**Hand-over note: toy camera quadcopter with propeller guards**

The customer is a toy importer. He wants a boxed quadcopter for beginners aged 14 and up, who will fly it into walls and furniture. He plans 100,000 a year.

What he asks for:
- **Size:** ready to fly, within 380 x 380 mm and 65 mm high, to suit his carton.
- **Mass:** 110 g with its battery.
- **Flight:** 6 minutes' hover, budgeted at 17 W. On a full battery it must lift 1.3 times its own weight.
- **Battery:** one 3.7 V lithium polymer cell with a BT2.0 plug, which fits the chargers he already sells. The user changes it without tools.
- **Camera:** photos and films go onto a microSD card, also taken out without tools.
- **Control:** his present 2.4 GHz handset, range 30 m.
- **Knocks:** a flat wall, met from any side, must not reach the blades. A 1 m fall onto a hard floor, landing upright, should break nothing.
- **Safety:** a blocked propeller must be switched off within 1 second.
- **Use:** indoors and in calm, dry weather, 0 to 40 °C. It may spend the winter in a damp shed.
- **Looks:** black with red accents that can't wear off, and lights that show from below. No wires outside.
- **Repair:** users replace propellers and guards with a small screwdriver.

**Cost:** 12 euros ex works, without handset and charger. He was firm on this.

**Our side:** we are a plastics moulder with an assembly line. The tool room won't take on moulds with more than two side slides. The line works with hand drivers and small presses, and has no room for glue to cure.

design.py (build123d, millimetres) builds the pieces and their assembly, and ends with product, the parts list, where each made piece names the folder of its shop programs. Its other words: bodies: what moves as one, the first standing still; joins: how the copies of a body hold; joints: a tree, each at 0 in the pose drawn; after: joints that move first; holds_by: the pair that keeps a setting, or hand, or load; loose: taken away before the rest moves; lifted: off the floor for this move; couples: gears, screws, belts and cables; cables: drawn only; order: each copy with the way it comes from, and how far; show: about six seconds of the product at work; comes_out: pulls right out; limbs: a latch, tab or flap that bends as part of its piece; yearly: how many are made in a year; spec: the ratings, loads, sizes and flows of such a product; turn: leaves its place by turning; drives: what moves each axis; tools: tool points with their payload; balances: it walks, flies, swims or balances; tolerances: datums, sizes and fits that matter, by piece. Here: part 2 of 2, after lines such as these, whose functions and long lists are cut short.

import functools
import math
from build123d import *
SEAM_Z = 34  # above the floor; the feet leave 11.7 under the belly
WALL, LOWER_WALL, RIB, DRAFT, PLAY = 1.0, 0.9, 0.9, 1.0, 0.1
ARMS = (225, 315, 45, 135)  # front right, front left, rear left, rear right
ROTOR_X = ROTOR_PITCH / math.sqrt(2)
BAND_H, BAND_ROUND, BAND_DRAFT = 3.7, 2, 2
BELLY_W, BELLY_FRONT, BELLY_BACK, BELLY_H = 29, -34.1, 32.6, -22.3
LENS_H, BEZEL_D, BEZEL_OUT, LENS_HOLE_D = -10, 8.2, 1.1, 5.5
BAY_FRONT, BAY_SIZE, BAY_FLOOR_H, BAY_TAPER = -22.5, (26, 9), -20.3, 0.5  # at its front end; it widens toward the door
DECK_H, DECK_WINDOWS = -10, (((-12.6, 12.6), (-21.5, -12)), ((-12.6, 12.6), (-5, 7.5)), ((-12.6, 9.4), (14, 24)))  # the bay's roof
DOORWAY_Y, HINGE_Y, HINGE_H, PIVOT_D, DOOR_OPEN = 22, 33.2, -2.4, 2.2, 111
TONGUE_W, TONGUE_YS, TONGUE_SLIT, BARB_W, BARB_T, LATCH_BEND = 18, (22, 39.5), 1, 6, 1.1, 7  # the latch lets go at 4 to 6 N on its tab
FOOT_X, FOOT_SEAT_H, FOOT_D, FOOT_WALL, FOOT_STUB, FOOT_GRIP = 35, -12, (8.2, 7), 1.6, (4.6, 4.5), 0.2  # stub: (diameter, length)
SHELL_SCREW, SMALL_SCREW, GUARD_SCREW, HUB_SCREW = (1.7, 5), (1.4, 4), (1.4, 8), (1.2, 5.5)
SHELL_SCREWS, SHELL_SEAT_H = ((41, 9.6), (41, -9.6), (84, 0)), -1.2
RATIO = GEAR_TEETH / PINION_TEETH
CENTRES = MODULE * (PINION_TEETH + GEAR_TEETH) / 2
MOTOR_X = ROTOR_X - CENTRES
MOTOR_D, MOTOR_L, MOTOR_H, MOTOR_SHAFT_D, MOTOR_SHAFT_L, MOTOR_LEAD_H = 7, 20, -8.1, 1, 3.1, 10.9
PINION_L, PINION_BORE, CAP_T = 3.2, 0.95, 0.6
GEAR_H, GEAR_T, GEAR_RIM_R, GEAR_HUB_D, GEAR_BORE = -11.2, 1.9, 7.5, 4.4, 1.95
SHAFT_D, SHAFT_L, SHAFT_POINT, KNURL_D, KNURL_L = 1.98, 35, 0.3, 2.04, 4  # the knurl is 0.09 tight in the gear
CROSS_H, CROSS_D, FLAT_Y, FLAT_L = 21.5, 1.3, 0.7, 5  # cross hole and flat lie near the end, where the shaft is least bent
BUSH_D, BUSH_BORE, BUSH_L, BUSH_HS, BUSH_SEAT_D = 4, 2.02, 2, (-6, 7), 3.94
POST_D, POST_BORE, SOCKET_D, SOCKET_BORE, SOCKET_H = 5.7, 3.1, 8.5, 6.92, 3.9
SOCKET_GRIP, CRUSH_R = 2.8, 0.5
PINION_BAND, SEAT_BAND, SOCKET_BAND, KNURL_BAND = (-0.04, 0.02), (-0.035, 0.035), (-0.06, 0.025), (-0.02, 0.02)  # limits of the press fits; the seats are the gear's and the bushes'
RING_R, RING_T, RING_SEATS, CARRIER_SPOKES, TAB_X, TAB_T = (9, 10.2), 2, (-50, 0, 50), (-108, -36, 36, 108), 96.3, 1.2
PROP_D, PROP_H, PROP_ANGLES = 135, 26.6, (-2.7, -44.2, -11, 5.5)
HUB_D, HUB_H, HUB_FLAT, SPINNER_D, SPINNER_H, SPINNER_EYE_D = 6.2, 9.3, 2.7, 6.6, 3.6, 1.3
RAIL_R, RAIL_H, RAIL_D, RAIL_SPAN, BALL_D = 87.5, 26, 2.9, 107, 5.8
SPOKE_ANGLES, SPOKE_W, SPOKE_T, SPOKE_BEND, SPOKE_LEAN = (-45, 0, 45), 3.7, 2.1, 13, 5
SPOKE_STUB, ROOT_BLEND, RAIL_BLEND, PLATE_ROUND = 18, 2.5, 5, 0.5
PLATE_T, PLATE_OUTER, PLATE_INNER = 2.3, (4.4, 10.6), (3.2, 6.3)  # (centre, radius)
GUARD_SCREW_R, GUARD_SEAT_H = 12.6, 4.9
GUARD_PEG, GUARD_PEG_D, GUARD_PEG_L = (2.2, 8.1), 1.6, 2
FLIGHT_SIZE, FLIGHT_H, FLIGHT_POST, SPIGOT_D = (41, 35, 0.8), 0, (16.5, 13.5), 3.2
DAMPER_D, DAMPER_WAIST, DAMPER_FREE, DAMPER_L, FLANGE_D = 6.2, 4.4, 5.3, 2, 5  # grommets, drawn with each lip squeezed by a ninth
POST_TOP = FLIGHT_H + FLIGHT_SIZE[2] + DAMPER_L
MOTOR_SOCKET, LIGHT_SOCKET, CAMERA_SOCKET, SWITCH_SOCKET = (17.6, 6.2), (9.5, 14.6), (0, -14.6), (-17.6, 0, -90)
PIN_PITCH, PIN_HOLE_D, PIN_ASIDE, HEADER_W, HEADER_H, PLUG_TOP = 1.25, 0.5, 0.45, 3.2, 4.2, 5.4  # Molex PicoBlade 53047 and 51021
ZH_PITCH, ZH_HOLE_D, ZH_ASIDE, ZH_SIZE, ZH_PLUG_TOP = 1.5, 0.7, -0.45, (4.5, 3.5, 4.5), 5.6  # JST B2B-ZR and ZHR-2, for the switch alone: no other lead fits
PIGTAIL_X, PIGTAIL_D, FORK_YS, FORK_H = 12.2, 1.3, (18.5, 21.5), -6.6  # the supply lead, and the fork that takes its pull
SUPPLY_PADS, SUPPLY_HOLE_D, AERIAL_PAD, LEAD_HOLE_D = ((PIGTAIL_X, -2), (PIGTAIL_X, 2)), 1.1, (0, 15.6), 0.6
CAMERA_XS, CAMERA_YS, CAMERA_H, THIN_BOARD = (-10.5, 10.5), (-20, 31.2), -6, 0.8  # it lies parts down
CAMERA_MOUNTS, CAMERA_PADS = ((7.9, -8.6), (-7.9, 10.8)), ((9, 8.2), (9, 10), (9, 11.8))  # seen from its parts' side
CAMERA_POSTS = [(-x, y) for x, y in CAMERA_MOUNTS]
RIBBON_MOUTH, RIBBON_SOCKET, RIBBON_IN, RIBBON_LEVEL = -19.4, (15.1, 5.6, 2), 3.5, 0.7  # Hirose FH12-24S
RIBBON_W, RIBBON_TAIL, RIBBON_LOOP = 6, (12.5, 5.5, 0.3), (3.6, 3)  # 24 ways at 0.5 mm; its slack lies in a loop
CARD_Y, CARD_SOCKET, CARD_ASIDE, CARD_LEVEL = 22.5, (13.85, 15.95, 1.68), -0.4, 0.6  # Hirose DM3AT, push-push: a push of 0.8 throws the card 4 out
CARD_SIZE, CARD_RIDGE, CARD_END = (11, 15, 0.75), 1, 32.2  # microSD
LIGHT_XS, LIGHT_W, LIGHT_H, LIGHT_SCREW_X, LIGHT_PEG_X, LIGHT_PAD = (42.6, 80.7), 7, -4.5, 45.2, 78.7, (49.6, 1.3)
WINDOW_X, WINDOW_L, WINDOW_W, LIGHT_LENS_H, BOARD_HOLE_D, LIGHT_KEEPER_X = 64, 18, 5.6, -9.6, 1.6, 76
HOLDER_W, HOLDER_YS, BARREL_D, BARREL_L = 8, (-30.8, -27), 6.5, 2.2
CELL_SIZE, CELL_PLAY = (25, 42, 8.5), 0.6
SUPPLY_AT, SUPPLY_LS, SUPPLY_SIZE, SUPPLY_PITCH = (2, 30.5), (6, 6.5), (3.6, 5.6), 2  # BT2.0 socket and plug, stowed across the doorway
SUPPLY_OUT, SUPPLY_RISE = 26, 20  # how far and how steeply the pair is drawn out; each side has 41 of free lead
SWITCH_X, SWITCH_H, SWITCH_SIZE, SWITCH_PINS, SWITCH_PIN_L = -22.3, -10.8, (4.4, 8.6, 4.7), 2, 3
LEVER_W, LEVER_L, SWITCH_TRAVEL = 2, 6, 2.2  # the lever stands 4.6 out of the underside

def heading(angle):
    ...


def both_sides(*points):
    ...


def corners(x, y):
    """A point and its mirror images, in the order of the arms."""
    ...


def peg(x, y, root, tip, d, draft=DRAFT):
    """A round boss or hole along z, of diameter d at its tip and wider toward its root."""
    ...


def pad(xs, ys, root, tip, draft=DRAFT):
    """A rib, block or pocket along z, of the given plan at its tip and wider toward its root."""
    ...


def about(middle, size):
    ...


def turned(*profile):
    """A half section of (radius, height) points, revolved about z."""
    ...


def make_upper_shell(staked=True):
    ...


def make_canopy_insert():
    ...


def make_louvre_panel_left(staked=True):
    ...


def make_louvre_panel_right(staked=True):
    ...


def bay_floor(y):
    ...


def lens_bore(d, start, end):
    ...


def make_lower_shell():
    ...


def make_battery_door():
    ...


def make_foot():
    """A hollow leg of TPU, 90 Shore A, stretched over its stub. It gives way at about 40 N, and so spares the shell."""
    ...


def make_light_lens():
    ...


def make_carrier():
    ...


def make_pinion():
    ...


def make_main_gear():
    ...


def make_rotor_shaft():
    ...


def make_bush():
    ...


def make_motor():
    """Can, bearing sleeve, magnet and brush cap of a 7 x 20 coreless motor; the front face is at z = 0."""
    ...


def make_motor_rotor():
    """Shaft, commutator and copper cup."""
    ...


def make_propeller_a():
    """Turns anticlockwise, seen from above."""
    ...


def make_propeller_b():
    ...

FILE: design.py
def spoke_path():
    """A spoke's middle line as (radius, height): start, middle and end of its bend, and where it meets the rail."""
    level, top, up = BAND_H + PLATE_T / 2, Vector(RAIL_R - RAIL_D / 2, RAIL_H), heading(90 - SPOKE_LEAN)
    end = top - up * ((RAIL_H - level - SPOKE_BEND * (1 - up.X)) / up.Y)
    centre = Vector(end.X - SPOKE_BEND * up.Y, level + SPOKE_BEND)
    return Vector(centre.X, level), centre + heading(-45) * SPOKE_BEND, end, top


def rail_blend():
    """The web that blends a spoke into the rail; it lies outside the spoke's middle line, where the mould can form it."""
    _, _, end, top = spoke_path()
    low, reach = top + (end - top).normalized() * RAIL_BLEND, SPOKE_W / 2 + RAIL_BLEND - PLAY
    span = 2 * math.degrees(reach / RAIL_R)
    with BuildPart() as web:
        with BuildSketch(Plane.XZ.rotated((0, 0, -span / 2))):
            Polygon(low, top + (SPOKE_T, 0), top, align=None)
        revolve(axis=Axis.Z, revolution_arc=span)
        with BuildSketch(Plane.YZ):
            with Locations([(side * reach, low.Y + 2 * PLAY) for side in (1, -1)]):
                Circle(RAIL_BLEND)
        extrude(amount=RAIL_R + RAIL_D, mode=Mode.SUBTRACT)
    return web.part


def spoke():
    """From its stub on the plate it runs out level, and sweeps up to the rail."""
    start, middle, end, top = (Vector(p.X, 0, p.Y) for p in spoke_path())
    stub, root, up = Vector(SPOKE_STUB, 0, start.Z), Vector(SPOKE_STUB + SPOKE_W, 0, start.Z), (top - end).normalized()
    with BuildPart() as body:
        for at, thick, corner in ((stub, PLATE_T, PLATE_ROUND), (root, SPOKE_T, SPOKE_T / 2 - 0.1)):
            with BuildSketch(Plane(at, x_dir=(0, 1, 0), z_dir=(1, 0, 0))):
                RectangleRounded(SPOKE_W, thick, corner)
        loft(ruled=True)
        with BuildLine():
            Line(root, start)
            ThreePointArc(start, middle, end)
            Line(end, top)
        sweep(body.faces().sort_by(Axis.X)[-1])
        for at, size in ((top, 1), (Vector(RAIL_R - 0.3, 0, RAIL_H + RAIL_D * 0.38), 0.35)):
            with BuildSketch(Plane(at, x_dir=(0, 1, 0), z_dir=up)):
                RectangleRounded(SPOKE_W * size, SPOKE_T * size, (SPOKE_T / 2 - 0.1) * size)
        loft(ruled=True)
    return body.part


def make_guard():
    with BuildPart() as guard:
        with BuildSketch(Plane.XY.offset(BAND_H)) as plate:
            with Locations((PLATE_OUTER[0], 0)):
                Circle(PLATE_OUTER[1])
            with Locations([Rot(0, 0, angle) for angle in SPOKE_ANGLES]):
                Rectangle(SPOKE_STUB, SPOKE_W, align=(Align.MIN, Align.CENTER))
            fillet([v for v in plate.vertices() if PLATE_OUTER[1] < math.hypot(v.X, v.Y) < SPOKE_STUB], ROOT_BLEND)
            with Locations((PLATE_INNER[0], 0)):
                Circle(PLATE_INNER[1], mode=Mode.SUBTRACT)
            split(bisect_by=Plane.YZ)
            fillet(plate.vertices().group_by(Axis.X)[0], 1.3)
        extrude(amount=PLATE_T)
        fillet([e for face in guard.faces().filter_by(Plane.XY) for e in face.edges() if math.hypot(e.center().X, e.center().Y) < SPOKE_STUB - PLAY], PLATE_ROUND)
        add([spoke().rotate(Axis.Z, angle) for angle in SPOKE_ANGLES])
        with BuildSketch(Plane.XZ.rotated((0, 0, -RAIL_SPAN / 2))):
            with Locations((RAIL_R, RAIL_H)):
                Circle(RAIL_D / 2)
        revolve(axis=Axis.Z, revolution_arc=RAIL_SPAN)
        add([rail_blend().rotate(Axis.Z, angle) for angle in SPOKE_ANGLES])
        with Locations([Rot(0, 0, angle) * Pos(RAIL_R, 0, RAIL_H) for angle in about(0, RAIL_SPAN)]):
            Sphere(BALL_D / 2)
        add([peg(x, y, BAND_H, BAND_H - GUARD_PEG_L, GUARD_PEG_D - 0.2, 3) for x, y in both_sides(GUARD_PEG)])
        with Locations((GUARD_SCREW_R, 0, BAND_H + PLATE_T)):
            CounterBoreHole(GUARD_SCREW[0] / 2 + PLAY, GUARD_SCREW[0] + PLAY, BAND_H + PLATE_T - GUARD_SEAT_H, PLATE_T + 1)
    return guard.part


# ---------------------------------------------------------------- boards and bought units

# Sockets on the flight board as (x, y, angle): one for each motor and one for each light; pin 1 is plus
MOTOR_SOCKETS = [(x, y, 90 if y > 0 else -90) for x, y in corners(*MOTOR_SOCKET)]
LIGHT_SOCKETS = [(x, y, 0 if y > 0 else 180) for x, y in corners(*LIGHT_SOCKET)]
TWO_WAY_SOCKETS = [*MOTOR_SOCKETS, *LIGHT_SOCKETS]


def pins(ways, pitch=PIN_PITCH):
    return [pitch * (k - (ways - 1) / 2) for k in range(ways)]


def make_flight_board():
    with BuildPart() as board:
        with BuildSketch():
            RectangleRounded(*FLIGHT_SIZE[:2], 2)
            holes = [(DAMPER_WAIST, corners(*FLIGHT_POST)), (SUPPLY_HOLE_D, SUPPLY_PADS), (LEAD_HOLE_D, [AERIAL_PAD])]
            holes += [(PIN_HOLE_D, [Vector(x, y) + heading(angle) * pin for pin in pins(2)]) for x, y, angle in TWO_WAY_SOCKETS]
            holes += [(PIN_HOLE_D, [Vector(CAMERA_SOCKET) + Vector(pin, 0) for pin in pins(3)])]
            holes += [(ZH_HOLE_D, [Vector(SWITCH_SOCKET[:2]) + heading(SWITCH_SOCKET[2]) * pin for pin in pins(2, ZH_PITCH)])]
            for d, places in holes:
                with Locations(*places):
                    Circle(d / 2, mode=Mode.SUBTRACT)
        extrude(amount=FLIGHT_SIZE[2])
    return board.part


def strip_board(xs, ys, mounts, pads):
    with BuildPart() as board:
        with BuildSketch():
            with Locations((sum(xs) / 2, sum(ys) / 2)):
                RectangleRounded(xs[1] - xs[0], ys[1] - ys[0], 1)
            for d, places in ((BOARD_HOLE_D, mounts), (LEAD_HOLE_D, pads)):
                with Locations(*places):
                    Circle(d / 2, mode=Mode.SUBTRACT)
        extrude(amount=THIN_BOARD)
    return board.part


def make_camera_board():
    return strip_board(CAMERA_XS, CAMERA_YS, CAMERA_MOUNTS, CAMERA_PADS)


def make_light_board():
    return strip_board(LIGHT_XS, about(0, LIGHT_W), ((LIGHT_SCREW_X, 0), (LIGHT_PEG_X, 0)), both_sides(LIGHT_PAD))


UP = (Align.CENTER, Align.CENTER, Align.MIN)


def plug_nose(ways, shrink):
    """The keyed nose of a plug, which is also the pocket of its socket."""
    nose = pad(about(0, PIN_PITCH * ways + 0.75 - shrink), about(PIN_ASIDE, HEADER_W - 1 - shrink), HEADER_H, 1, 0)
    return nose.fuse(pad(about(0, 1 - shrink), (PIN_ASIDE, PIN_ASIDE + (HEADER_W - 0.4 - shrink) / 2), HEADER_H, 1, 0))


def make_socket(ways):
    with BuildPart() as socket:
        with Locations((0, PIN_ASIDE)):
            Box(PIN_PITCH * ways + 1.75, HEADER_W, HEADER_H, align=UP)
        add(plug_nose(ways, 0.02), mode=Mode.SUBTRACT)
        add([peg(x, 0, 0, -1.8, PIN_HOLE_D - 0.1, 0) for x in pins(ways)])
    return socket.part


def make_plug(ways):
    with BuildPart() as plug:
        add([plug_nose(ways, 0), pad(about(0, PIN_PITCH * ways + 1.75), about(PIN_ASIDE, HEADER_W - 0.4), HEADER_H, PLUG_TOP, 0)])
    return plug.part


def switch_plug_nose(shrink):
    """Two ribs key it; it is also the pocket of its socket."""
    long, wide, high = ZH_SIZE
    nose = pad(about(0, long - 1 - shrink), about(ZH_ASIDE, wide - 1.4 - shrink), high, 1, 0)
    return nose.fuse(*[pad(about(x, 0.5 - shrink), (ZH_ASIDE, ZH_ASIDE - (wide - 0.6 - shrink) / 2), high, 1, 0) for x in about(0, long - 2)])


def make_switch_socket():
    with BuildPart() as socket:
        with Locations((0, ZH_ASIDE)):
            Box(*ZH_SIZE, align=UP)
        add(switch_plug_nose(0.02), mode=Mode.SUBTRACT)
        add([peg(x, 0, 0, -2.7, ZH_HOLE_D - 0.2, 0) for x in pins(2, ZH_PITCH)])
    return socket.part


def make_switch_plug():
    long, wide, high = ZH_SIZE
    with BuildPart() as plug:
        add([switch_plug_nose(0), pad(about(0, long), about(ZH_ASIDE, wide - 0.6), high, ZH_PLUG_TOP, 0)])
    return plug.part


def make_damper():
    """A grommet: rubber lies over the board, under it and in its hole, so that it touches neither post nor screw."""
    with BuildPart() as damper:
        for z in (-DAMPER_L, FLIGHT_SIZE[2]):
            add(peg(0, 0, z, z + DAMPER_L, DAMPER_D, 0))
        chamfer([damper.edges().sort_by(Axis.Z)[k] for k in (0, -1)], (DAMPER_D - FLANGE_D) / 2 + 0.2)
        Cylinder(DAMPER_WAIST / 2, FLIGHT_SIZE[2], align=UP)
        Hole((SPIGOT_D + PLAY) / 2)
    return damper.part


def make_lens_module():
    """Lens holder on its sensor, and the 24-way ribbon, whose stiffened tail lies in the camera board's socket."""
    front, back = HOLDER_YS
    (wide, long, thick), end = RIBBON_TAIL, RIBBON_MOUTH + RIBBON_IN
    level, start, crest = CAMERA_H - RIBBON_LEVEL, back - 0.3, LENS_H + HOLDER_W / 2 + RIBBON_LOOP[1]
    with BuildPart() as module:
        add([pad(about(0, HOLDER_W), HOLDER_YS, *about(LENS_H, HOLDER_W), 0), lens_bore(BARREL_D, front, front - BARREL_L)])
        add(lens_bore(BARREL_D / 2, front - BARREL_L + 0.7, front - BARREL_L), mode=Mode.SUBTRACT)
        with Locations((0, front - BARREL_L + 1.5, LENS_H)):
            Sphere(1.3)
        with BuildSketch(Plane.YZ):
            with BuildLine():
                FilletPolyline((start, LENS_H), (start, crest), (start + RIBBON_LOOP[0], crest), (start + RIBBON_LOOP[0], level), (RIBBON_MOUTH, level), radius=1.6)
            trace(line_width=0.15)
        extrude(amount=RIBBON_W / 2, both=True)
        add(pad(about(0, wide), (end - long, end), *about(level, thick), 0))
    return module.part


def make_ribbon_socket():
    """With its flip lock shut on the ribbon's tail."""
    wide, long, high = RIBBON_SOCKET
    with BuildPart() as socket:
        add(pad(about(0, wide), (RIBBON_MOUTH, RIBBON_MOUTH + long), 0, high, 0))
        add(pad(about(0, RIBBON_TAIL[0] + PLAY / 2), (RIBBON_MOUTH - 1, RIBBON_MOUTH + RIBBON_IN), *about(RIBBON_LEVEL, RIBBON_TAIL[2] - 0.02), 0), mode=Mode.SUBTRACT)
    return socket.part


def make_card_socket():
    """Its ejector spring and heart cam stay undrawn."""
    (wide, long, high), (card_w, card_l, card_t) = CARD_SOCKET, CARD_SIZE
    with BuildPart() as socket:
        add(pad(about(CARD_ASIDE, wide), about(CARD_Y + 0.15, long), 0, high, 0))
        add(pad(about(0, card_w + PLAY), (CARD_END - card_l, CARD_END), CARD_LEVEL, CARD_LEVEL + card_t + PLAY / 2, 0), mode=Mode.SUBTRACT)
    return socket.part


def make_memory_card():
    """The ridge for a nail looks away from the board."""
    wide, long, thick = CARD_SIZE
    with BuildPart() as card:
        add([pad(about(0, wide), (CARD_END - length, CARD_END), CARD_LEVEL, CARD_LEVEL + high, 0) for length, high in ((long, thick), (1.2, CARD_RIDGE))])
        fillet(card.edges().filter_by(Axis.Z).group_by(Axis.Y)[-1], 0.8)
    return card.part


def make_battery():
    with BuildPart() as cell:
        Box(*CELL_SIZE, align=(Align.CENTER, Align.MIN, Align.MIN))
        fillet(cell.edges().filter_by(Axis.Y), 2)
        fillet(cell.faces().filter_by(Axis.Y).edges(), 0.6)
    return cell.part


SUPPLY_H = bay_floor(SUPPLY_AT[1] - SUPPLY_SIZE[0] / 2) + SUPPLY_SIZE[1] / 2


def supply_pins():
    return [Solid.make_cylinder(0.5, 3.5, Plane((0, 0, z), z_dir=(1, 0, 0))) for z in about(0, SUPPLY_PITCH)]


def supply_body(xs):
    """Two chamfers key it."""
    with BuildPart() as body:
        add(pad(xs, about(0, SUPPLY_SIZE[0]), *about(0, SUPPLY_SIZE[1]), 0))
        chamfer(body.edges().filter_by(Axis.X).group_by(Axis.Z)[-1], 0.9)
    return body.part


def make_supply_socket():
    with BuildPart() as socket:
        add([supply_body((-SUPPLY_LS[0], 0)), *supply_pins()])
    return socket.part


def make_battery_plug():
    with BuildPart() as plug:
        add(supply_body((0, SUPPLY_LS[1])))
        add(supply_pins(), mode=Mode.SUBTRACT)
    return plug.part


def switch_way(play):
    """The slider's foot and lever with play all round; any play also gives it its travel. The lever points down."""
    travel = SWITCH_TRAVEL * bool(play)
    foot = pad(about(0, LEVER_W + 1.2 + 2 * play), (-2.4 - travel, 2.4), 0.4 - play, 2.4 + play, 0)
    lever = pad(about(0, LEVER_W + 2 * play), (-LEVER_W / 2 - travel - play, LEVER_W / 2 + play), -LEVER_L, 1, 0)
    return foot.fuse(lever).translate((0, SWITCH_TRAVEL / 2))


def make_switch():
    with BuildPart() as switch:
        Box(*SWITCH_SIZE, align=UP)
        add(switch_way(PLAY / 2), mode=Mode.SUBTRACT)
        with Locations([(0, k * SWITCH_PINS, SWITCH_SIZE[2]) for k in (-1, 0, 1)]):
            Box(0.4, 0.6, SWITCH_PIN_L, align=UP)
    return switch.part


def make_switch_slider():
    with BuildPart() as slider:
        add(switch_way(0))
        chamfer(slider.faces().sort_by(Axis.Z)[0].edges(), 0.3)
    return slider.part


def make_screw(d, length, flange=0):
    """Thread-forming pan head screw with a cross recess; the shank points to -z."""
    head, high = 0.95 * d, 0.83 * d
    with BuildPart() as screw:
        add(turned((0, -length), (0.1 * d, -length), (d / 2, 0.8 * d - length), (d / 2, 0), (head, 0), (head, 0.48 * d), (0.65 * d, high), (0, high)))
        if flange:
            Cylinder(flange / 2, 0.4, align=UP)
        with BuildSketch(Plane.XY.offset(high)):
            Rectangle(d, 0.22 * d)
            Rectangle(0.22 * d, d)
        extrude(amount=-0.45 * d, mode=Mode.SUBTRACT)
    return screw.part


# ---------------------------------------------------------------- assembly

if __name__ == "__main__":
    body = Location((0, 0, SEAM_Z))
    arms = [body * Rot(0, 0, angle) for angle in ARMS]
    axes = [arm * Pos(ROTOR_X, 0) for arm in arms]
    motors = [arm * Pos(MOTOR_X, 0, MOTOR_H) for arm in arms]
    rotors = [body * Pos(heading(arm) * ROTOR_X) * Rot(0, 0, angle) for arm, angle in zip(ARMS, PROP_ANGLES)]
    board_top = body * Pos(0, 0, FLIGHT_H + FLIGHT_SIZE[2])
    headers = [board_top * Pos(x, y) * Rot(0, 0, angle) for x, y, angle in TWO_WAY_SOCKETS]
    switch_header = board_top * Pos(SWITCH_SOCKET[:2]) * Rot(0, 0, SWITCH_SOCKET[2])
    head_down = Rot(180, 0, 0)
    camera = body * Pos(0, 0, CAMERA_H + THIN_BOARD) * Rot(0, 180, 0)
    camera_parts = camera * Pos(0, 0, THIN_BOARD)

    left_panel, right_panel = make_louvre_panel_left(), make_louvre_panel_right()
    carrier, bush, shaft, gear, pinion = make_carrier(), make_bush(), make_rotor_shaft(), make_main_gear(), make_pinion()
    motor, motor_rotor, guard, foot = make_motor(), make_motor_rotor(), make_guard(), make_foot()
    propeller_a, propeller_b = make_propeller_a(), make_propeller_b()
    light_board, light_lens, damper, socket, plug = make_light_board(), make_light_lens(), make_damper(), make_socket(2), make_plug(2)
    shell_screw, small_screw, guard_screw, hub_screw = (make_screw(*size) for size in (SHELL_SCREW, SMALL_SCREW, GUARD_SCREW, HUB_SCREW))
    board_screw = make_screw(*SHELL_SCREW, FLANGE_D)

    assembly = Compound(children=[
        body * make_lower_shell(),  # Lower shell-1
        body * make_upper_shell(),  # Upper shell-1
        body * make_canopy_insert(),  # Canopy insert-1
        *[arm * left_panel for arm in arms],  # Louvre panel left
        *[arm * right_panel for arm in arms],  # Louvre panel right
        body * make_battery_door(),  # Battery door-1
        *[arm * Pos(FOOT_X, 0, -SEAM_Z) * foot for arm in arms],  # Foot
        *[axis * carrier for axis in axes],  # Carrier
        *[axis * Pos(0, 0, h) * bush for axis in axes for h in BUSH_HS],  # Bush
        *[place * motor for place in motors],  # Motor
        *[place * motor_rotor for place in motors],  # Motor rotor
        *[place * Pos(0, 0, -MOTOR_SHAFT_L - CAP_T) * Rot(0, 0, 180) * pinion for place in motors],  # Pinion
        *[axis * Pos(0, 0, GEAR_H) * gear for axis in axes],  # Main gear
        *[rotor * Pos(0, 0, GEAR_H) * shaft for rotor in rotors],  # Rotor shaft
        *[rotor * propeller_a for rotor in rotors[0::2]],  # Propeller A
        *[rotor * propeller_b for rotor in rotors[1::2]],  # Propeller B
        *[rotor * Pos(0, HUB_FLAT, CROSS_H) * Rot(-90, 0, 0) * hub_screw for rotor in rotors],  # Hub screw
        *[axis * guard for axis in axes],  # Guard
        *[axis * Pos(GUARD_SCREW_R, 0, GUARD_SEAT_H) * guard_screw for axis in axes],  # Guard screw
        *[arm * Pos(TAB_X, 0, TAB_T) * small_screw for arm in arms],  # Small screw
        *[arm * Pos(LIGHT_SCREW_X, 0, LIGHT_H + THIN_BOARD) * small_screw for arm in arms],  # Small screw
        *[body * Pos(x, y, CAMERA_H + THIN_BOARD) * small_screw for x, y in CAMERA_POSTS],  # Small screw
        *[arm * Pos(x, y, SHELL_SEAT_H) * head_down * shell_screw for arm in arms for x, y in SHELL_SCREWS],  # Shell screw
        *[arm * light_lens for arm in arms],  # Light lens
        *[arm * Pos(0, 0, LIGHT_H + THIN_BOARD) * head_down * light_board for arm in arms],  # Light board
        camera * make_camera_board(),  # Camera board-1
        camera_parts * make_ribbon_socket(),  # Ribbon socket-1
        camera_parts * make_card_socket(),  # Card socket-1
        camera_parts * make_memory_card(),  # Memory card-1
        body * make_lens_module(),  # Lens module-1
        body * Pos(0, 0, FLIGHT_H) * make_flight_board(),  # Flight board-1
        *[body * Pos(x, y, FLIGHT_H) * damper for x, y in corners(*FLIGHT_POST)],  # Damper
        *[body * Pos(x, y, POST_TOP) * board_screw for x, y in corners(*FLIGHT_POST)],  # Board screw
        *[place * socket for place in headers],  # Socket
        *[place * plug for place in headers],  # Plug
        board_top * Pos(CAMERA_SOCKET) * make_socket(3),  # Camera socket-1
        board_top * Pos(CAMERA_SOCKET) * make_plug(3),  # Camera plug-1
        switch_header * make_switch_socket(),  # Switch socket-1
        switch_header * make_switch_plug(),  # Switch plug-1
        body * Pos(SWITCH_X, 0, SWITCH_H) * make_switch(),  # Switch-1
        body * Pos(SWITCH_X, 0, SWITCH_H) * make_switch_slider(),  # Switch slider-1
        body * Pos(*SUPPLY_AT, SUPPLY_H) * make_supply_socket(),  # Supply socket-1
        body * Pos(*SUPPLY_AT, SUPPLY_H) * make_battery_plug(),  # Battery plug-1
        body * Pos(0, BAY_FRONT + PLAY, bay_floor(BAY_FRONT + PLAY)) * Rot(-BAY_TAPER, 0, 0) * make_battery(),  # Battery-1
    ])


# ---------------------------------------------------------------- product

FOUR = (1, 2, 3, 4)
PROPELLERS = ("Propeller A-1", "Propeller B-1", "Propeller A-2", "Propeller B-2")
SPINS = (1, -1, 1, -1)
ABOVE, BELOW, BEHIND = [0, 0, 1], [0, 0, -1], [0, 1, 0]
MOTOR = "coreless DC motor 7 x 20 mm, 3.7 V 1.7 A, 55000 rpm"  # two for each way of turning, under one name
SWITCH = "slide switch SS-12D07G6, 0.3 A"  # it carries only the controller's 60 mA, and works the main MOSFET
CELL = "lithium polymer cell 852542, 3.7 V 650 mAh 25C, with protection board and thermistor"


def placed(x, y, h):
    return [round(x, 3), round(y, 3), round(SEAM_Z + h, 3)]


def on_arm(angle, x, y, h):
    return tuple(Vector(x, y, h).rotate(Axis.Z, angle))


def moulded(folder, material, finish, **more):
    return {"folder": folder, "material": material, "finish": finish, **more}


def bought(name, material, finish, grams):
    return {"bought": name, "material": material, "finish": finish, "grams": grams}


def tapping(size, finish="zinc steel"):
    return {"bought": f"TAPPING {size[0]}x{size[1]}", "finish": finish}


def limits(d, band, *places):
    """Round features of diameter d, each at (x, z) on its axis, that are held within band."""
    return [{"at": [round(x, 3), 0, round(z, 3)], "d": d, "size": list(band)} for x, z in places]


def copies(piece, numbers=FOUR):
    return [f"{piece}-{k}" for k in numbers]


def put(names, way, travel):
    return {"put": [names] if isinstance(names, str) else names, "from": way, "travel": travel}


def lead(d, colour, points, leaves, arrives, start=("frame", 0), end="frame"):
    """A wire through points (x, y, height), with the ways in which it leaves and arrives; start: the body that holds its first points, and how many."""
    spots = [Vector(p) for p in points]
    ways = [leaves, *[list(((b - a).normalized() + (c - b).normalized()).normalized()) for a, b, c in zip(spots, spots[1:], spots[2:])], arrives]
    bodies = [start[0] if k < start[1] else end for k in range(len(spots))]
    return {"d": d, "finish": f"{colour} plastic", "through": [[body, placed(*p), [round(v, 3) for v in way]] for body, p, way in zip(bodies, spots, ways)]}


def arm_leads():
    """Two motor leads and two light leads from the flight board into each arm."""
    leads, top = [], FLIGHT_H + FLIGHT_SIZE[2] + PLUG_TOP
    for (sx, sy), spin in zip(corners(1, 1), SPINS):
        mirrored = lambda points: [(sx * x, sy * y, h) for x, y, h in points]
        outward = [sx * math.sqrt(0.5), sy * math.sqrt(0.5), 0]
        # with red on plus, a motor turns clockwise, seen on its shaft; with white on plus, anticlockwise. Pinion down, it turns its rotor the same way, seen from above
        for j, pin, colour in zip((-1, 1), pins(2), ("white", "black") if spin > 0 else ("red", "blue")):
            way = [(30, j * 0.5 - 4.2, 8.6), (44, j * 0.5 - 0.5, 6), (62, j * 0.9, 3.4), (LIGHT_KEEPER_X, j * 2.1, 2.8), (84, j * 2.7, 2.6), (90.5, j * 0.7, 4.4), (95.5, j * 0.6, 8.9), (MOTOR_X - MOTOR_D / 2 + 0.1, j * 0.6, MOTOR_LEAD_H)]
            x, y = MOTOR_SOCKET[0], MOTOR_SOCKET[1] + pin
            leads.append(lead(0.8, colour, mirrored([(x, y, top), (x + 2.2, y + 2.2, top + 2.9), *[on_arm(45, *p) for p in way]]), ABOVE, outward))
        for j, pin, colour in zip((1, -1), pins(2), ("red", "black")[::spin]):
            way = [(30, 2.6 + j * 0.45, 7), (42, 0.6 + j * 0.9, 2.6), (LIGHT_PAD[0] - 1.5, j * LIGHT_PAD[1], -0.3), (LIGHT_PAD[0], j * LIGHT_PAD[1], LIGHT_H + THIN_BOARD)]
            x, y = LIGHT_SOCKET[0] + pin, LIGHT_SOCKET[1]
            leads.append(lead(0.6, colour, mirrored([(x, y, top), (x + 1.9, y + 1.7, top + 2.3), *[on_arm(45, *p) for p in way]]), ABOVE, BELOW))
    return leads


def supply_leads():
    """The pigtail from the flight board through its fork, and the cell's leads: each lies in a loop behind the cell, and lets the plugs come out of the door."""
    (x, y), tail, leads = SUPPLY_AT, BAY_FRONT + PLAY + CELL_SIZE[1], []
    for j, pad_at, pin_h, colour in zip((-1, 1), SUPPLY_PADS, about(SUPPLY_H, SUPPLY_PITCH), ("red", "black")):
        fork, h = DECK_H + 1.4 + j * 0.7, j * 0.7
        way = [(PIGTAIL_X, 7 + j * 1.5, fork + 1.6), (PIGTAIL_X, FORK_YS[0] - 2, fork), (PIGTAIL_X, FORK_YS[1] + 0.5, fork), (11.6, 28.2, h - 10.5), (7.6, 30.3, h - 10.7), (1.7, 26.9, h - 9.2), (-3.5, 23.3, h - 10.8), (-8.7, 26.6, h - 14.8)]
        leads.append(lead(PIGTAIL_D, colour, [(*pad_at, FLIGHT_H), *way, (x - SUPPLY_LS[0], y, pin_h)], BELOW, [1, 0, 0], ("frame", 4), "plugs"))
        way = [(-6.6, 26.7, h - 17.5), (-0.8, 26.9, h - 18.4), (4.6, 21.4, h - 15.9), (9.5, 22.3, h - 13.4), (12.6, 27.8, h - 15.8)]
        leads.append(lead(PIGTAIL_D, colour, [(-8.2, tail, h - 14.5), *way, (x + SUPPLY_LS[1], y, pin_h)], BEHIND, [-1, 0, 0], ("battery", 1), "plugs"))
    return leads


def body_leads():
    """Switch lead, camera lead, and the quarter-wave aerial, whose far end is free."""
    top = FLIGHT_H + FLIGHT_SIZE[2]
    leads = [lead(0.6, "white", [(*AERIAL_PAD, top), (0, 17, 5.5), (-3, 22, 7.5), (-13, 25, 6), (-22, 27, 5)], ABOVE, [-1, 0.2, 0])]
    for pin, y, colour in zip(pins(2, ZH_PITCH), (-SWITCH_PINS, 0), ("red", "yellow")):
        way = [(SWITCH_SOCKET[0], pin, top + ZH_PLUG_TOP), (-19.6, pin - 0.6, 9), (-21.9, y - 3, 6), (-21.9, y - 3.4, 2), (SWITCH_X, y, SWITCH_H + SWITCH_SIZE[2] + SWITCH_PIN_L)]
        leads.append(lead(0.6, colour, way, ABOVE, BELOW))
    for (x, y), pin, colour in zip(CAMERA_PADS, pins(3), ("red", "black", "yellow")):
        way = [(-x, y, CAMERA_H + THIN_BOARD), (0.8 + pin - x, y - 3.2, -2.5), (pin, -16.5, -2.5), (pin, -20.6, 1.5), (pin, -20.4, 6), (pin, -17.5, 9.2), (pin, CAMERA_SOCKET[1], top + PLUG_TOP)]
        leads.append(lead(0.6, colour, way, ABOVE, BELOW))
    return leads


def drive_steps(k):
    """One drive is built aside, and set into its pod."""
    motor = [put([f"Motor-{k}", f"Motor rotor-{k}"], ABOVE, 30), put(f"Pinion-{k}", BELOW, 6)]
    shaft = [put(f"Rotor shaft-{k}", ABOVE, 40), put(f"Main gear-{k}", BELOW, 8)]
    drive = [put(f"Carrier-{k}", ABOVE, 20), put(f"Bush-{2 * k - 1}", BELOW, 8), put(f"Bush-{2 * k}", ABOVE, 5), put(f"@motor {k}", ABOVE, 25), put(f"@shaft {k}", BELOW, 40)]
    return [{"group": f"motor {k}", "steps": motor}, {"group": f"shaft {k}", "steps": shaft}, {"group": f"drive {k}", "steps": drive}, put(f"@drive {k}", ABOVE, 25)]


EIGHT = range(1, 9)
DOOR_OPENED = {"latch": LATCH_BEND, "door": DOOR_OPEN}
PLUGS_WAY, CELL_WAY = ([0, round(heading(angle).X, 5), round(heading(angle).Y, 5)] for angle in (SUPPLY_RISE, -BAY_TAPER))
product = {
    "name": "Toy camera quadcopter with propeller guards",
    "yearly": 100000,
    "pieces": {
        "Lower shell": moulded("lower_shell", "ABS", "black plastic"),
        "Upper shell": moulded("upper_shell", "ABS", "black plastic", set=True),
        "Canopy insert": moulded("canopy_insert", "ABS", "#c0281e plastic"),
        "Louvre panel left": moulded("louvre_panel_left", "ABS", "#c0281e plastic", set=True),
        "Louvre panel right": moulded("louvre_panel_right", "ABS", "#c0281e plastic", set=True),
        "Battery door": moulded("battery_door", "ABS", "black plastic"),
        "Foot": moulded("foot", "TPU", "black rubber"),
        "Carrier": moulded("carrier", "acetal (POM)", "black plastic"),  # it doesn't swell: of 0.08 interference, 0.045 stays on a motor that is 50 K warm
        "Pinion": moulded("pinion", "PA6", "white plastic"),
        "Main gear": moulded("main_gear", "acetal (POM)", "white plastic"),
        "Propeller A": moulded("propeller_a", "PP", "black plastic"),
        "Propeller B": moulded("propeller_b", "PP", "black plastic"),
        "Guard": moulded("guard", "PP", "black plastic"),
        "Light lens": moulded("light_lens", "PC", "clear"),
        "Rotor shaft": {"folder": "rotor_shaft", "material": "stainless steel 304", "finish": "stainless steel"},
        "Flight board": {"folder": "flight_board", "material": "FR4", "finish": "green plastic"},
        "Camera board": {"folder": "camera_board", "material": "FR4", "finish": "red plastic"},
        "Light board": {"folder": "light_board", "material": "FR4", "finish": "yellow plastic"},
        "Motor": bought(MOTOR, "steel", "chrome", 2.8),
        "Motor rotor": bought(MOTOR, "copper", "copper", 0.6),
        "Lens module": bought("camera module OV2640, 8 x 8 mm holder, 24-way ribbon", "ABS", "black plastic", 0.5),
        "Ribbon socket": bought("FPC socket Hirose FH12-24S-0.5SH with flip-lock clamp", "PA6", "white plastic", 0.25),
        "Card socket": bought("microSD socket Hirose DM3AT-SF-PEJM5, push-push", "stainless steel 304", "stainless steel", 0.45),
        "Memory card": bought("microSD card", "ABS", "black plastic", 0.25),
        "Battery": bought(CELL, "aluminium", "aluminium", 15.5),
        "Battery plug": bought("BT2.0 plug, 2 poles, 9 A", "PA6", "white plastic", 0.3),
        "Supply socket": bought("BT2.0 socket, 2 poles, 9 A, on a 22 AWG pigtail", "PA6", "white plastic", 0.3),
        "Switch": bought(SWITCH, "steel", "zinc steel", 0.35),
        "Switch slider": bought(SWITCH, "PA6", "black plastic", 0.06),
        "Socket": bought("Molex PicoBlade header 53047-0210, 2 A", "PA6", "white plastic", 0.06),
        "Plug": bought("Molex PicoBlade plug 51021-0200, 2 A", "PA6", "white plastic", 0.04),
        "Camera socket": bought("Molex PicoBlade header 53047-0310", "PA6", "white plastic", 0.08),
        "Camera plug": bought("Molex PicoBlade plug 51021-0300", "PA6", "white plastic", 0.05),
        "Switch socket": bought("JST ZH header B2B-ZR, 1 A", "PA6", "white plastic", 0.08),
        "Switch plug": bought("JST ZH plug ZHR-2, 1 A", "PA6", "white plastic", 0.05),
        "Bush": bought("oil-filled sintered bronze bush 2 x 4 x 2", "sintered bronze", "bronze", 0.13),
        "Damper": bought(f"silicone grommet M3, {DAMPER_D} x {DAMPER_WAIST} x {DAMPER_FREE}, 30 Shore A", "silicone", "black rubber", 0.1),
        "Shell screw": tapping(SHELL_SCREW),
        "Small screw": tapping(SMALL_SCREW),

        "Guard screw": tapping(GUARD_SCREW, "blackened steel"),
        "Hub screw": tapping(HUB_SCREW, "blackened steel"),
        "Board screw": {**bought("washer head tapping screw 1.7 x 5", "steel", "zinc steel", 0.18), "threads": [{"male": True, "d": SHELL_SCREW[0], "pitch": -0.6, "from": [0, 0, 0], "to": [0, 0, -SHELL_SCREW[1]]}]},
    },
    "bodies": {
        "frame": ["Lower shell-1"],
        **{f"rotor {k}": [PROPELLERS[k - 1], f"Rotor shaft-{k}", f"Main gear-{k}", f"Hub screw-{k}"] for k in FOUR},
        **{f"armature {k}": [f"Motor rotor-{k}", f"Pinion-{k}"] for k in FOUR},
        "door": ["Battery door-1"],
        "slider": ["Switch slider-1"],
        "battery": ["Battery-1"],
        "plugs": ["Supply socket-1", "Battery plug-1"],
        "card": ["Memory card-1"],
    },
    "joins": [
        ["Upper shell-1", "Canopy insert-1", "stake"],
        *[[panel, "Upper shell-1", "stake"] for panel in copies("Louvre panel left") + copies("Louvre panel right")],
        *[[f"Bush-{n}", f"Carrier-{(n + 1) // 2}", "press"] for n in EIGHT],
        *[[f"{a}-{k}", f"{b}-{k}", "press"] for a, b in (("Motor", "Carrier"), ("Pinion", "Motor rotor"), ("Main gear", "Rotor shaft")) for k in FOUR],
        *[[foot, "Lower shell-1", "press"] for foot in copies("Foot")],
        *[[socket, "Flight board-1", "solder"] for socket in [*copies("Socket", EIGHT), "Camera socket-1", "Switch socket-1"]],
        *[[f"Plug-{n}", f"Socket-{n}", "press"] for n in EIGHT],  # the plugs have friction locks
        ["Camera plug-1", "Camera socket-1", "press"],
        ["Switch plug-1", "Switch socket-1", "press"],
        ["Battery plug-1", "Supply socket-1", "press"],  # held by its sprung contacts, and parted by hand outside the door
        *[[socket, "Camera board-1", "solder"] for socket in ("Ribbon socket-1", "Card socket-1")],
        ["Lens module-1", "Ribbon socket-1", "clamp"],  # the flip lock shuts on the ribbon's tail
    ],
    # The drive's press fits stay tight at both limits, warm and damp: their core pins are ground to suit the first shots
    "tolerances": {
        "Pinion": {"features": limits(PINION_BORE, PINION_BAND, (0, PINION_L / 2))},
        "Main gear": {"features": limits(GEAR_BORE, SEAT_BAND, (0, KNURL_L / 2))},
        "Rotor shaft": {"features": limits(KNURL_D, KNURL_BAND, (0, KNURL_L / 2))},
        "Carrier": {"features": limits(BUSH_SEAT_D, SEAT_BAND, *[(0, h + BUSH_L / 2) for h in BUSH_HS]) + limits(SOCKET_BORE, SOCKET_BAND, (-CENTRES, MOTOR_H + SOCKET_GRIP / 2))},
    },
    "joints": [
        *[{"name": f"rotor {k}", "type": "hinge", "on": "frame", "moves": f"rotor {k}", "at": placed(*on_arm(arm, ROTOR_X, 0, 0)), "axis": ABOVE} for k, arm in zip(FOUR, ARMS)],
        *[{"name": f"motor {k}", "type": "hinge", "on": "frame", "moves": f"armature {k}", "at": placed(*on_arm(arm, MOTOR_X, 0, 0)), "axis": ABOVE} for k, arm in zip(FOUR, ARMS)],
        {"name": "door", "type": "hinge", "on": "frame", "moves": "door", "at": placed(0, HINGE_Y, HINGE_H), "axis": [1, 0, 0], "range": [0, DOOR_OPEN], "after": {"latch": LATCH_BEND}, "holds_by": ["latch", "Battery door-1"], "lifted": True},  # opened with the craft in the hand
        {"name": "switch", "type": "slide", "on": "frame", "moves": "slider", "at": placed(SWITCH_X, 0, SWITCH_H), "axis": [0, -1, 0], "range": [0, SWITCH_TRAVEL], "holds_by": ["Switch slider-1", "Switch-1"]},
        {"name": "plugs", "type": "slide", "on": "frame", "moves": "plugs", "at": placed(*SUPPLY_AT, SUPPLY_H), "axis": PLUGS_WAY, "range": [0, SUPPLY_OUT], "after": DOOR_OPENED, "loose": True},  # the pair only lies there, on its leads
        {"name": "battery", "type": "slide", "on": "frame", "moves": "battery", "at": placed(0, 0, DECK_H - 6), "axis": CELL_WAY, "range": [0, 60], "after": {**DOOR_OPENED, "plugs": SUPPLY_OUT}, "comes_out": True},
        {"name": "card", "type": "slide", "on": "frame", "moves": "card", "at": placed(0, CARD_Y, CAMERA_H - 1), "axis": BEHIND, "range": [0, CARD_SIZE[1]], "after": DOOR_OPENED, "comes_out": True},
    ],
    "limbs": [{"name": "latch", "of": "Lower shell-1", "box": [[-(TONGUE_W + TONGUE_SLIT) / 2, TONGUE_YS[0], BELLY_H - 1], [(TONGUE_W + TONGUE_SLIT) / 2, TONGUE_YS[1] + 1, BAY_FLOOR_H]],
               "at": placed(0, TONGUE_YS[0], (BELLY_H + bay_floor(TONGUE_YS[0])) / 2), "axis": [-1, 0, 0], "range": [0, LATCH_BEND]}],
    "couples": [{"follows": f"motor {k}", "drive": f"rotor {k}", "ratio": -RATIO, "between": [f"Pinion-{k}", f"Main gear-{k}"]} for k in FOUR],
    # The motor gives 0.72 mN m at 1.2 A lasting and 1.04 mN m at 1.7 A, on the 3.4 V that reach it from a full cell, through 6.67 : 1 at 85%.
    # A rotor hovers at 4350 rpm on 3.9 mN m, and lifts 0.47 N at 5280 rpm.
    "drives": [{"joint": f"rotor {k}", "by": [f"Motor-{k}", f"Motor rotor-{k}"], "rated": 0.0041, "peak": 0.0058, "speed": 31600, "brake": False} for k in FOUR],
    "tools": [{"on": "Lens module-1", "at": placed(0, HOLDER_YS[0] - BARREL_L, LENS_H), "payload_kg": 0}],
    "balances": True,
    # VBAT, 3.7 V, 4.5 A in hover, 7.2 A at full throttle, 8.4 A at most: cell (16 A), BT2.0 plugs (9 A), 22 AWG pigtail, flight board J1, main MOSFET Q6 (15 A)
    # Switch, 60 mA: socket J12 (JST ZH, the only one of its series), 32 AWG pair; it feeds U4 and, through Q7, works Q6, which cuts motors, lights and camera
    # 3.0 V, 60 mA: flight board U4, for controller U1, gyro and accelerometer U2, receiver U3 with its wire aerial, and shunt amplifiers U5 to U8
    # Motors 1 to 4, 1.7 A at full speed: low-side MOSFETs Q1 to Q4 with flyback diodes, sockets J2 to J5 (2 A with two ways on 28 AWG); 28 AWG pairs
    #   A blocked motor would draw 5.9 A: U1 reads each motor's shunt through its amplifier (0.4 V an ampere) in every pulse, holds it to 2 A rms, and stops all four after 0.3 s at that limit
    # Lights, 4 x 25 mA: MOSFET Q5, sockets J6 to J9; 32 AWG pairs to the light boards
    # Camera, 3.7 V 200 mA and trigger: socket J10; 32 AWG to the camera board, whose 2.8 V and 1.2 V reach the sensor by its ribbon
    "cables": arm_leads() + supply_leads() + body_leads(),
    "order": [
        put("Lower shell-1", ABOVE, 30),
        put(copies("Light lens"), ABOVE, 15),
        put(copies("Light board"), ABOVE, 10),
        put(copies("Small screw", range(5, 9)), ABOVE, 10),
        *[step for k in FOUR for step in drive_steps(k)],
        put(copies("Small screw"), ABOVE, 15),
        {"group": "camera", "steps": [put("Camera board-1", ABOVE, 5), put(["Ribbon socket-1", "Card socket-1"], BELOW, 5), put("Lens module-1", [0, -1, 0], 6), put("Memory card-1", BEHIND, 16)]},
        put("@camera", ABOVE, 20),
        put(copies("Small screw", (9, 10)), ABOVE, 12),
        put(["Switch-1", "Switch slider-1"], ABOVE, 20),  # with its lead and plug on it
        # the pigtail is soldered to the board at the bench; once the board is down, it is pressed into its fork behind the board
        {"group": "flight board", "steps": [put("Flight board-1", ABOVE, 5), put([*copies("Socket", EIGHT), "Camera socket-1", "Switch socket-1"], ABOVE, 5), put(copies("Damper"), ABOVE, 8)]},
        put("@flight board", ABOVE, 10),
        put(copies("Board screw"), ABOVE, 12),
        put([*copies("Plug", EIGHT), "Camera plug-1", "Switch plug-1"], ABOVE, 8),
        put("Battery-1", CELL_WAY, 65),  # the cell really goes in last, through the open door
        {"group": "plugs", "steps": [put("Supply socket-1", ABOVE, 5), put("Battery plug-1", [1, 0, 0], 6)]},
        put("@plugs", PLUGS_WAY, SUPPLY_OUT),
        {**put("Battery door-1", ABOVE, 15), "turn": {"at": placed(0, HINGE_Y, HINGE_H), "axis": [1, 0, 0], "angle": 90}},
        {"group": "top", "steps": [put("Upper shell-1", ABOVE, 30), put("Canopy insert-1", BELOW, 30), put(copies("Louvre panel left") + copies("Louvre panel right"), ABOVE, 12)]},
        put("@top", ABOVE, 35),
        put(copies("Shell screw", range(1, 13)), BELOW, 20),
        put(copies("Foot"), BELOW, 8),
        put(copies("Guard"), ABOVE, 30),
        put(copies("Guard screw"), ABOVE, 12),
        put(list(PROPELLERS), ABOVE, 20),
        *[put(f"Hub screw-{k}", [round(v, 4) for v in heading(angle + 90)], 8) for k, angle in zip(FOUR, PROP_ANGLES)],
    ],
    "show": [
        {"move": {"switch": SWITCH_TRAVEL}, "seconds": 0.6},
        {"light": True, "seconds": 0.4},
        {"move": {f"rotor {k}": 360 * spin for k, spin in zip(FOUR, SPINS)}, "seconds": 1.5, "steady": True},
        {"move": {f"rotor {k}": 2880 * spin for k, spin in zip(FOUR, SPINS)}, "seconds": 3.5, "steady": True},
    ],
    "spec": {
        "grams": 110,
        "volts": 3.7,
        "watts": 17,
        "run_hours": 0.1,
        "loads": [{"on": propeller, "newtons": 0.5, "way": ABOVE} for propeller in PROPELLERS],  # peak thrust of one rotor on a full cell
    },
}
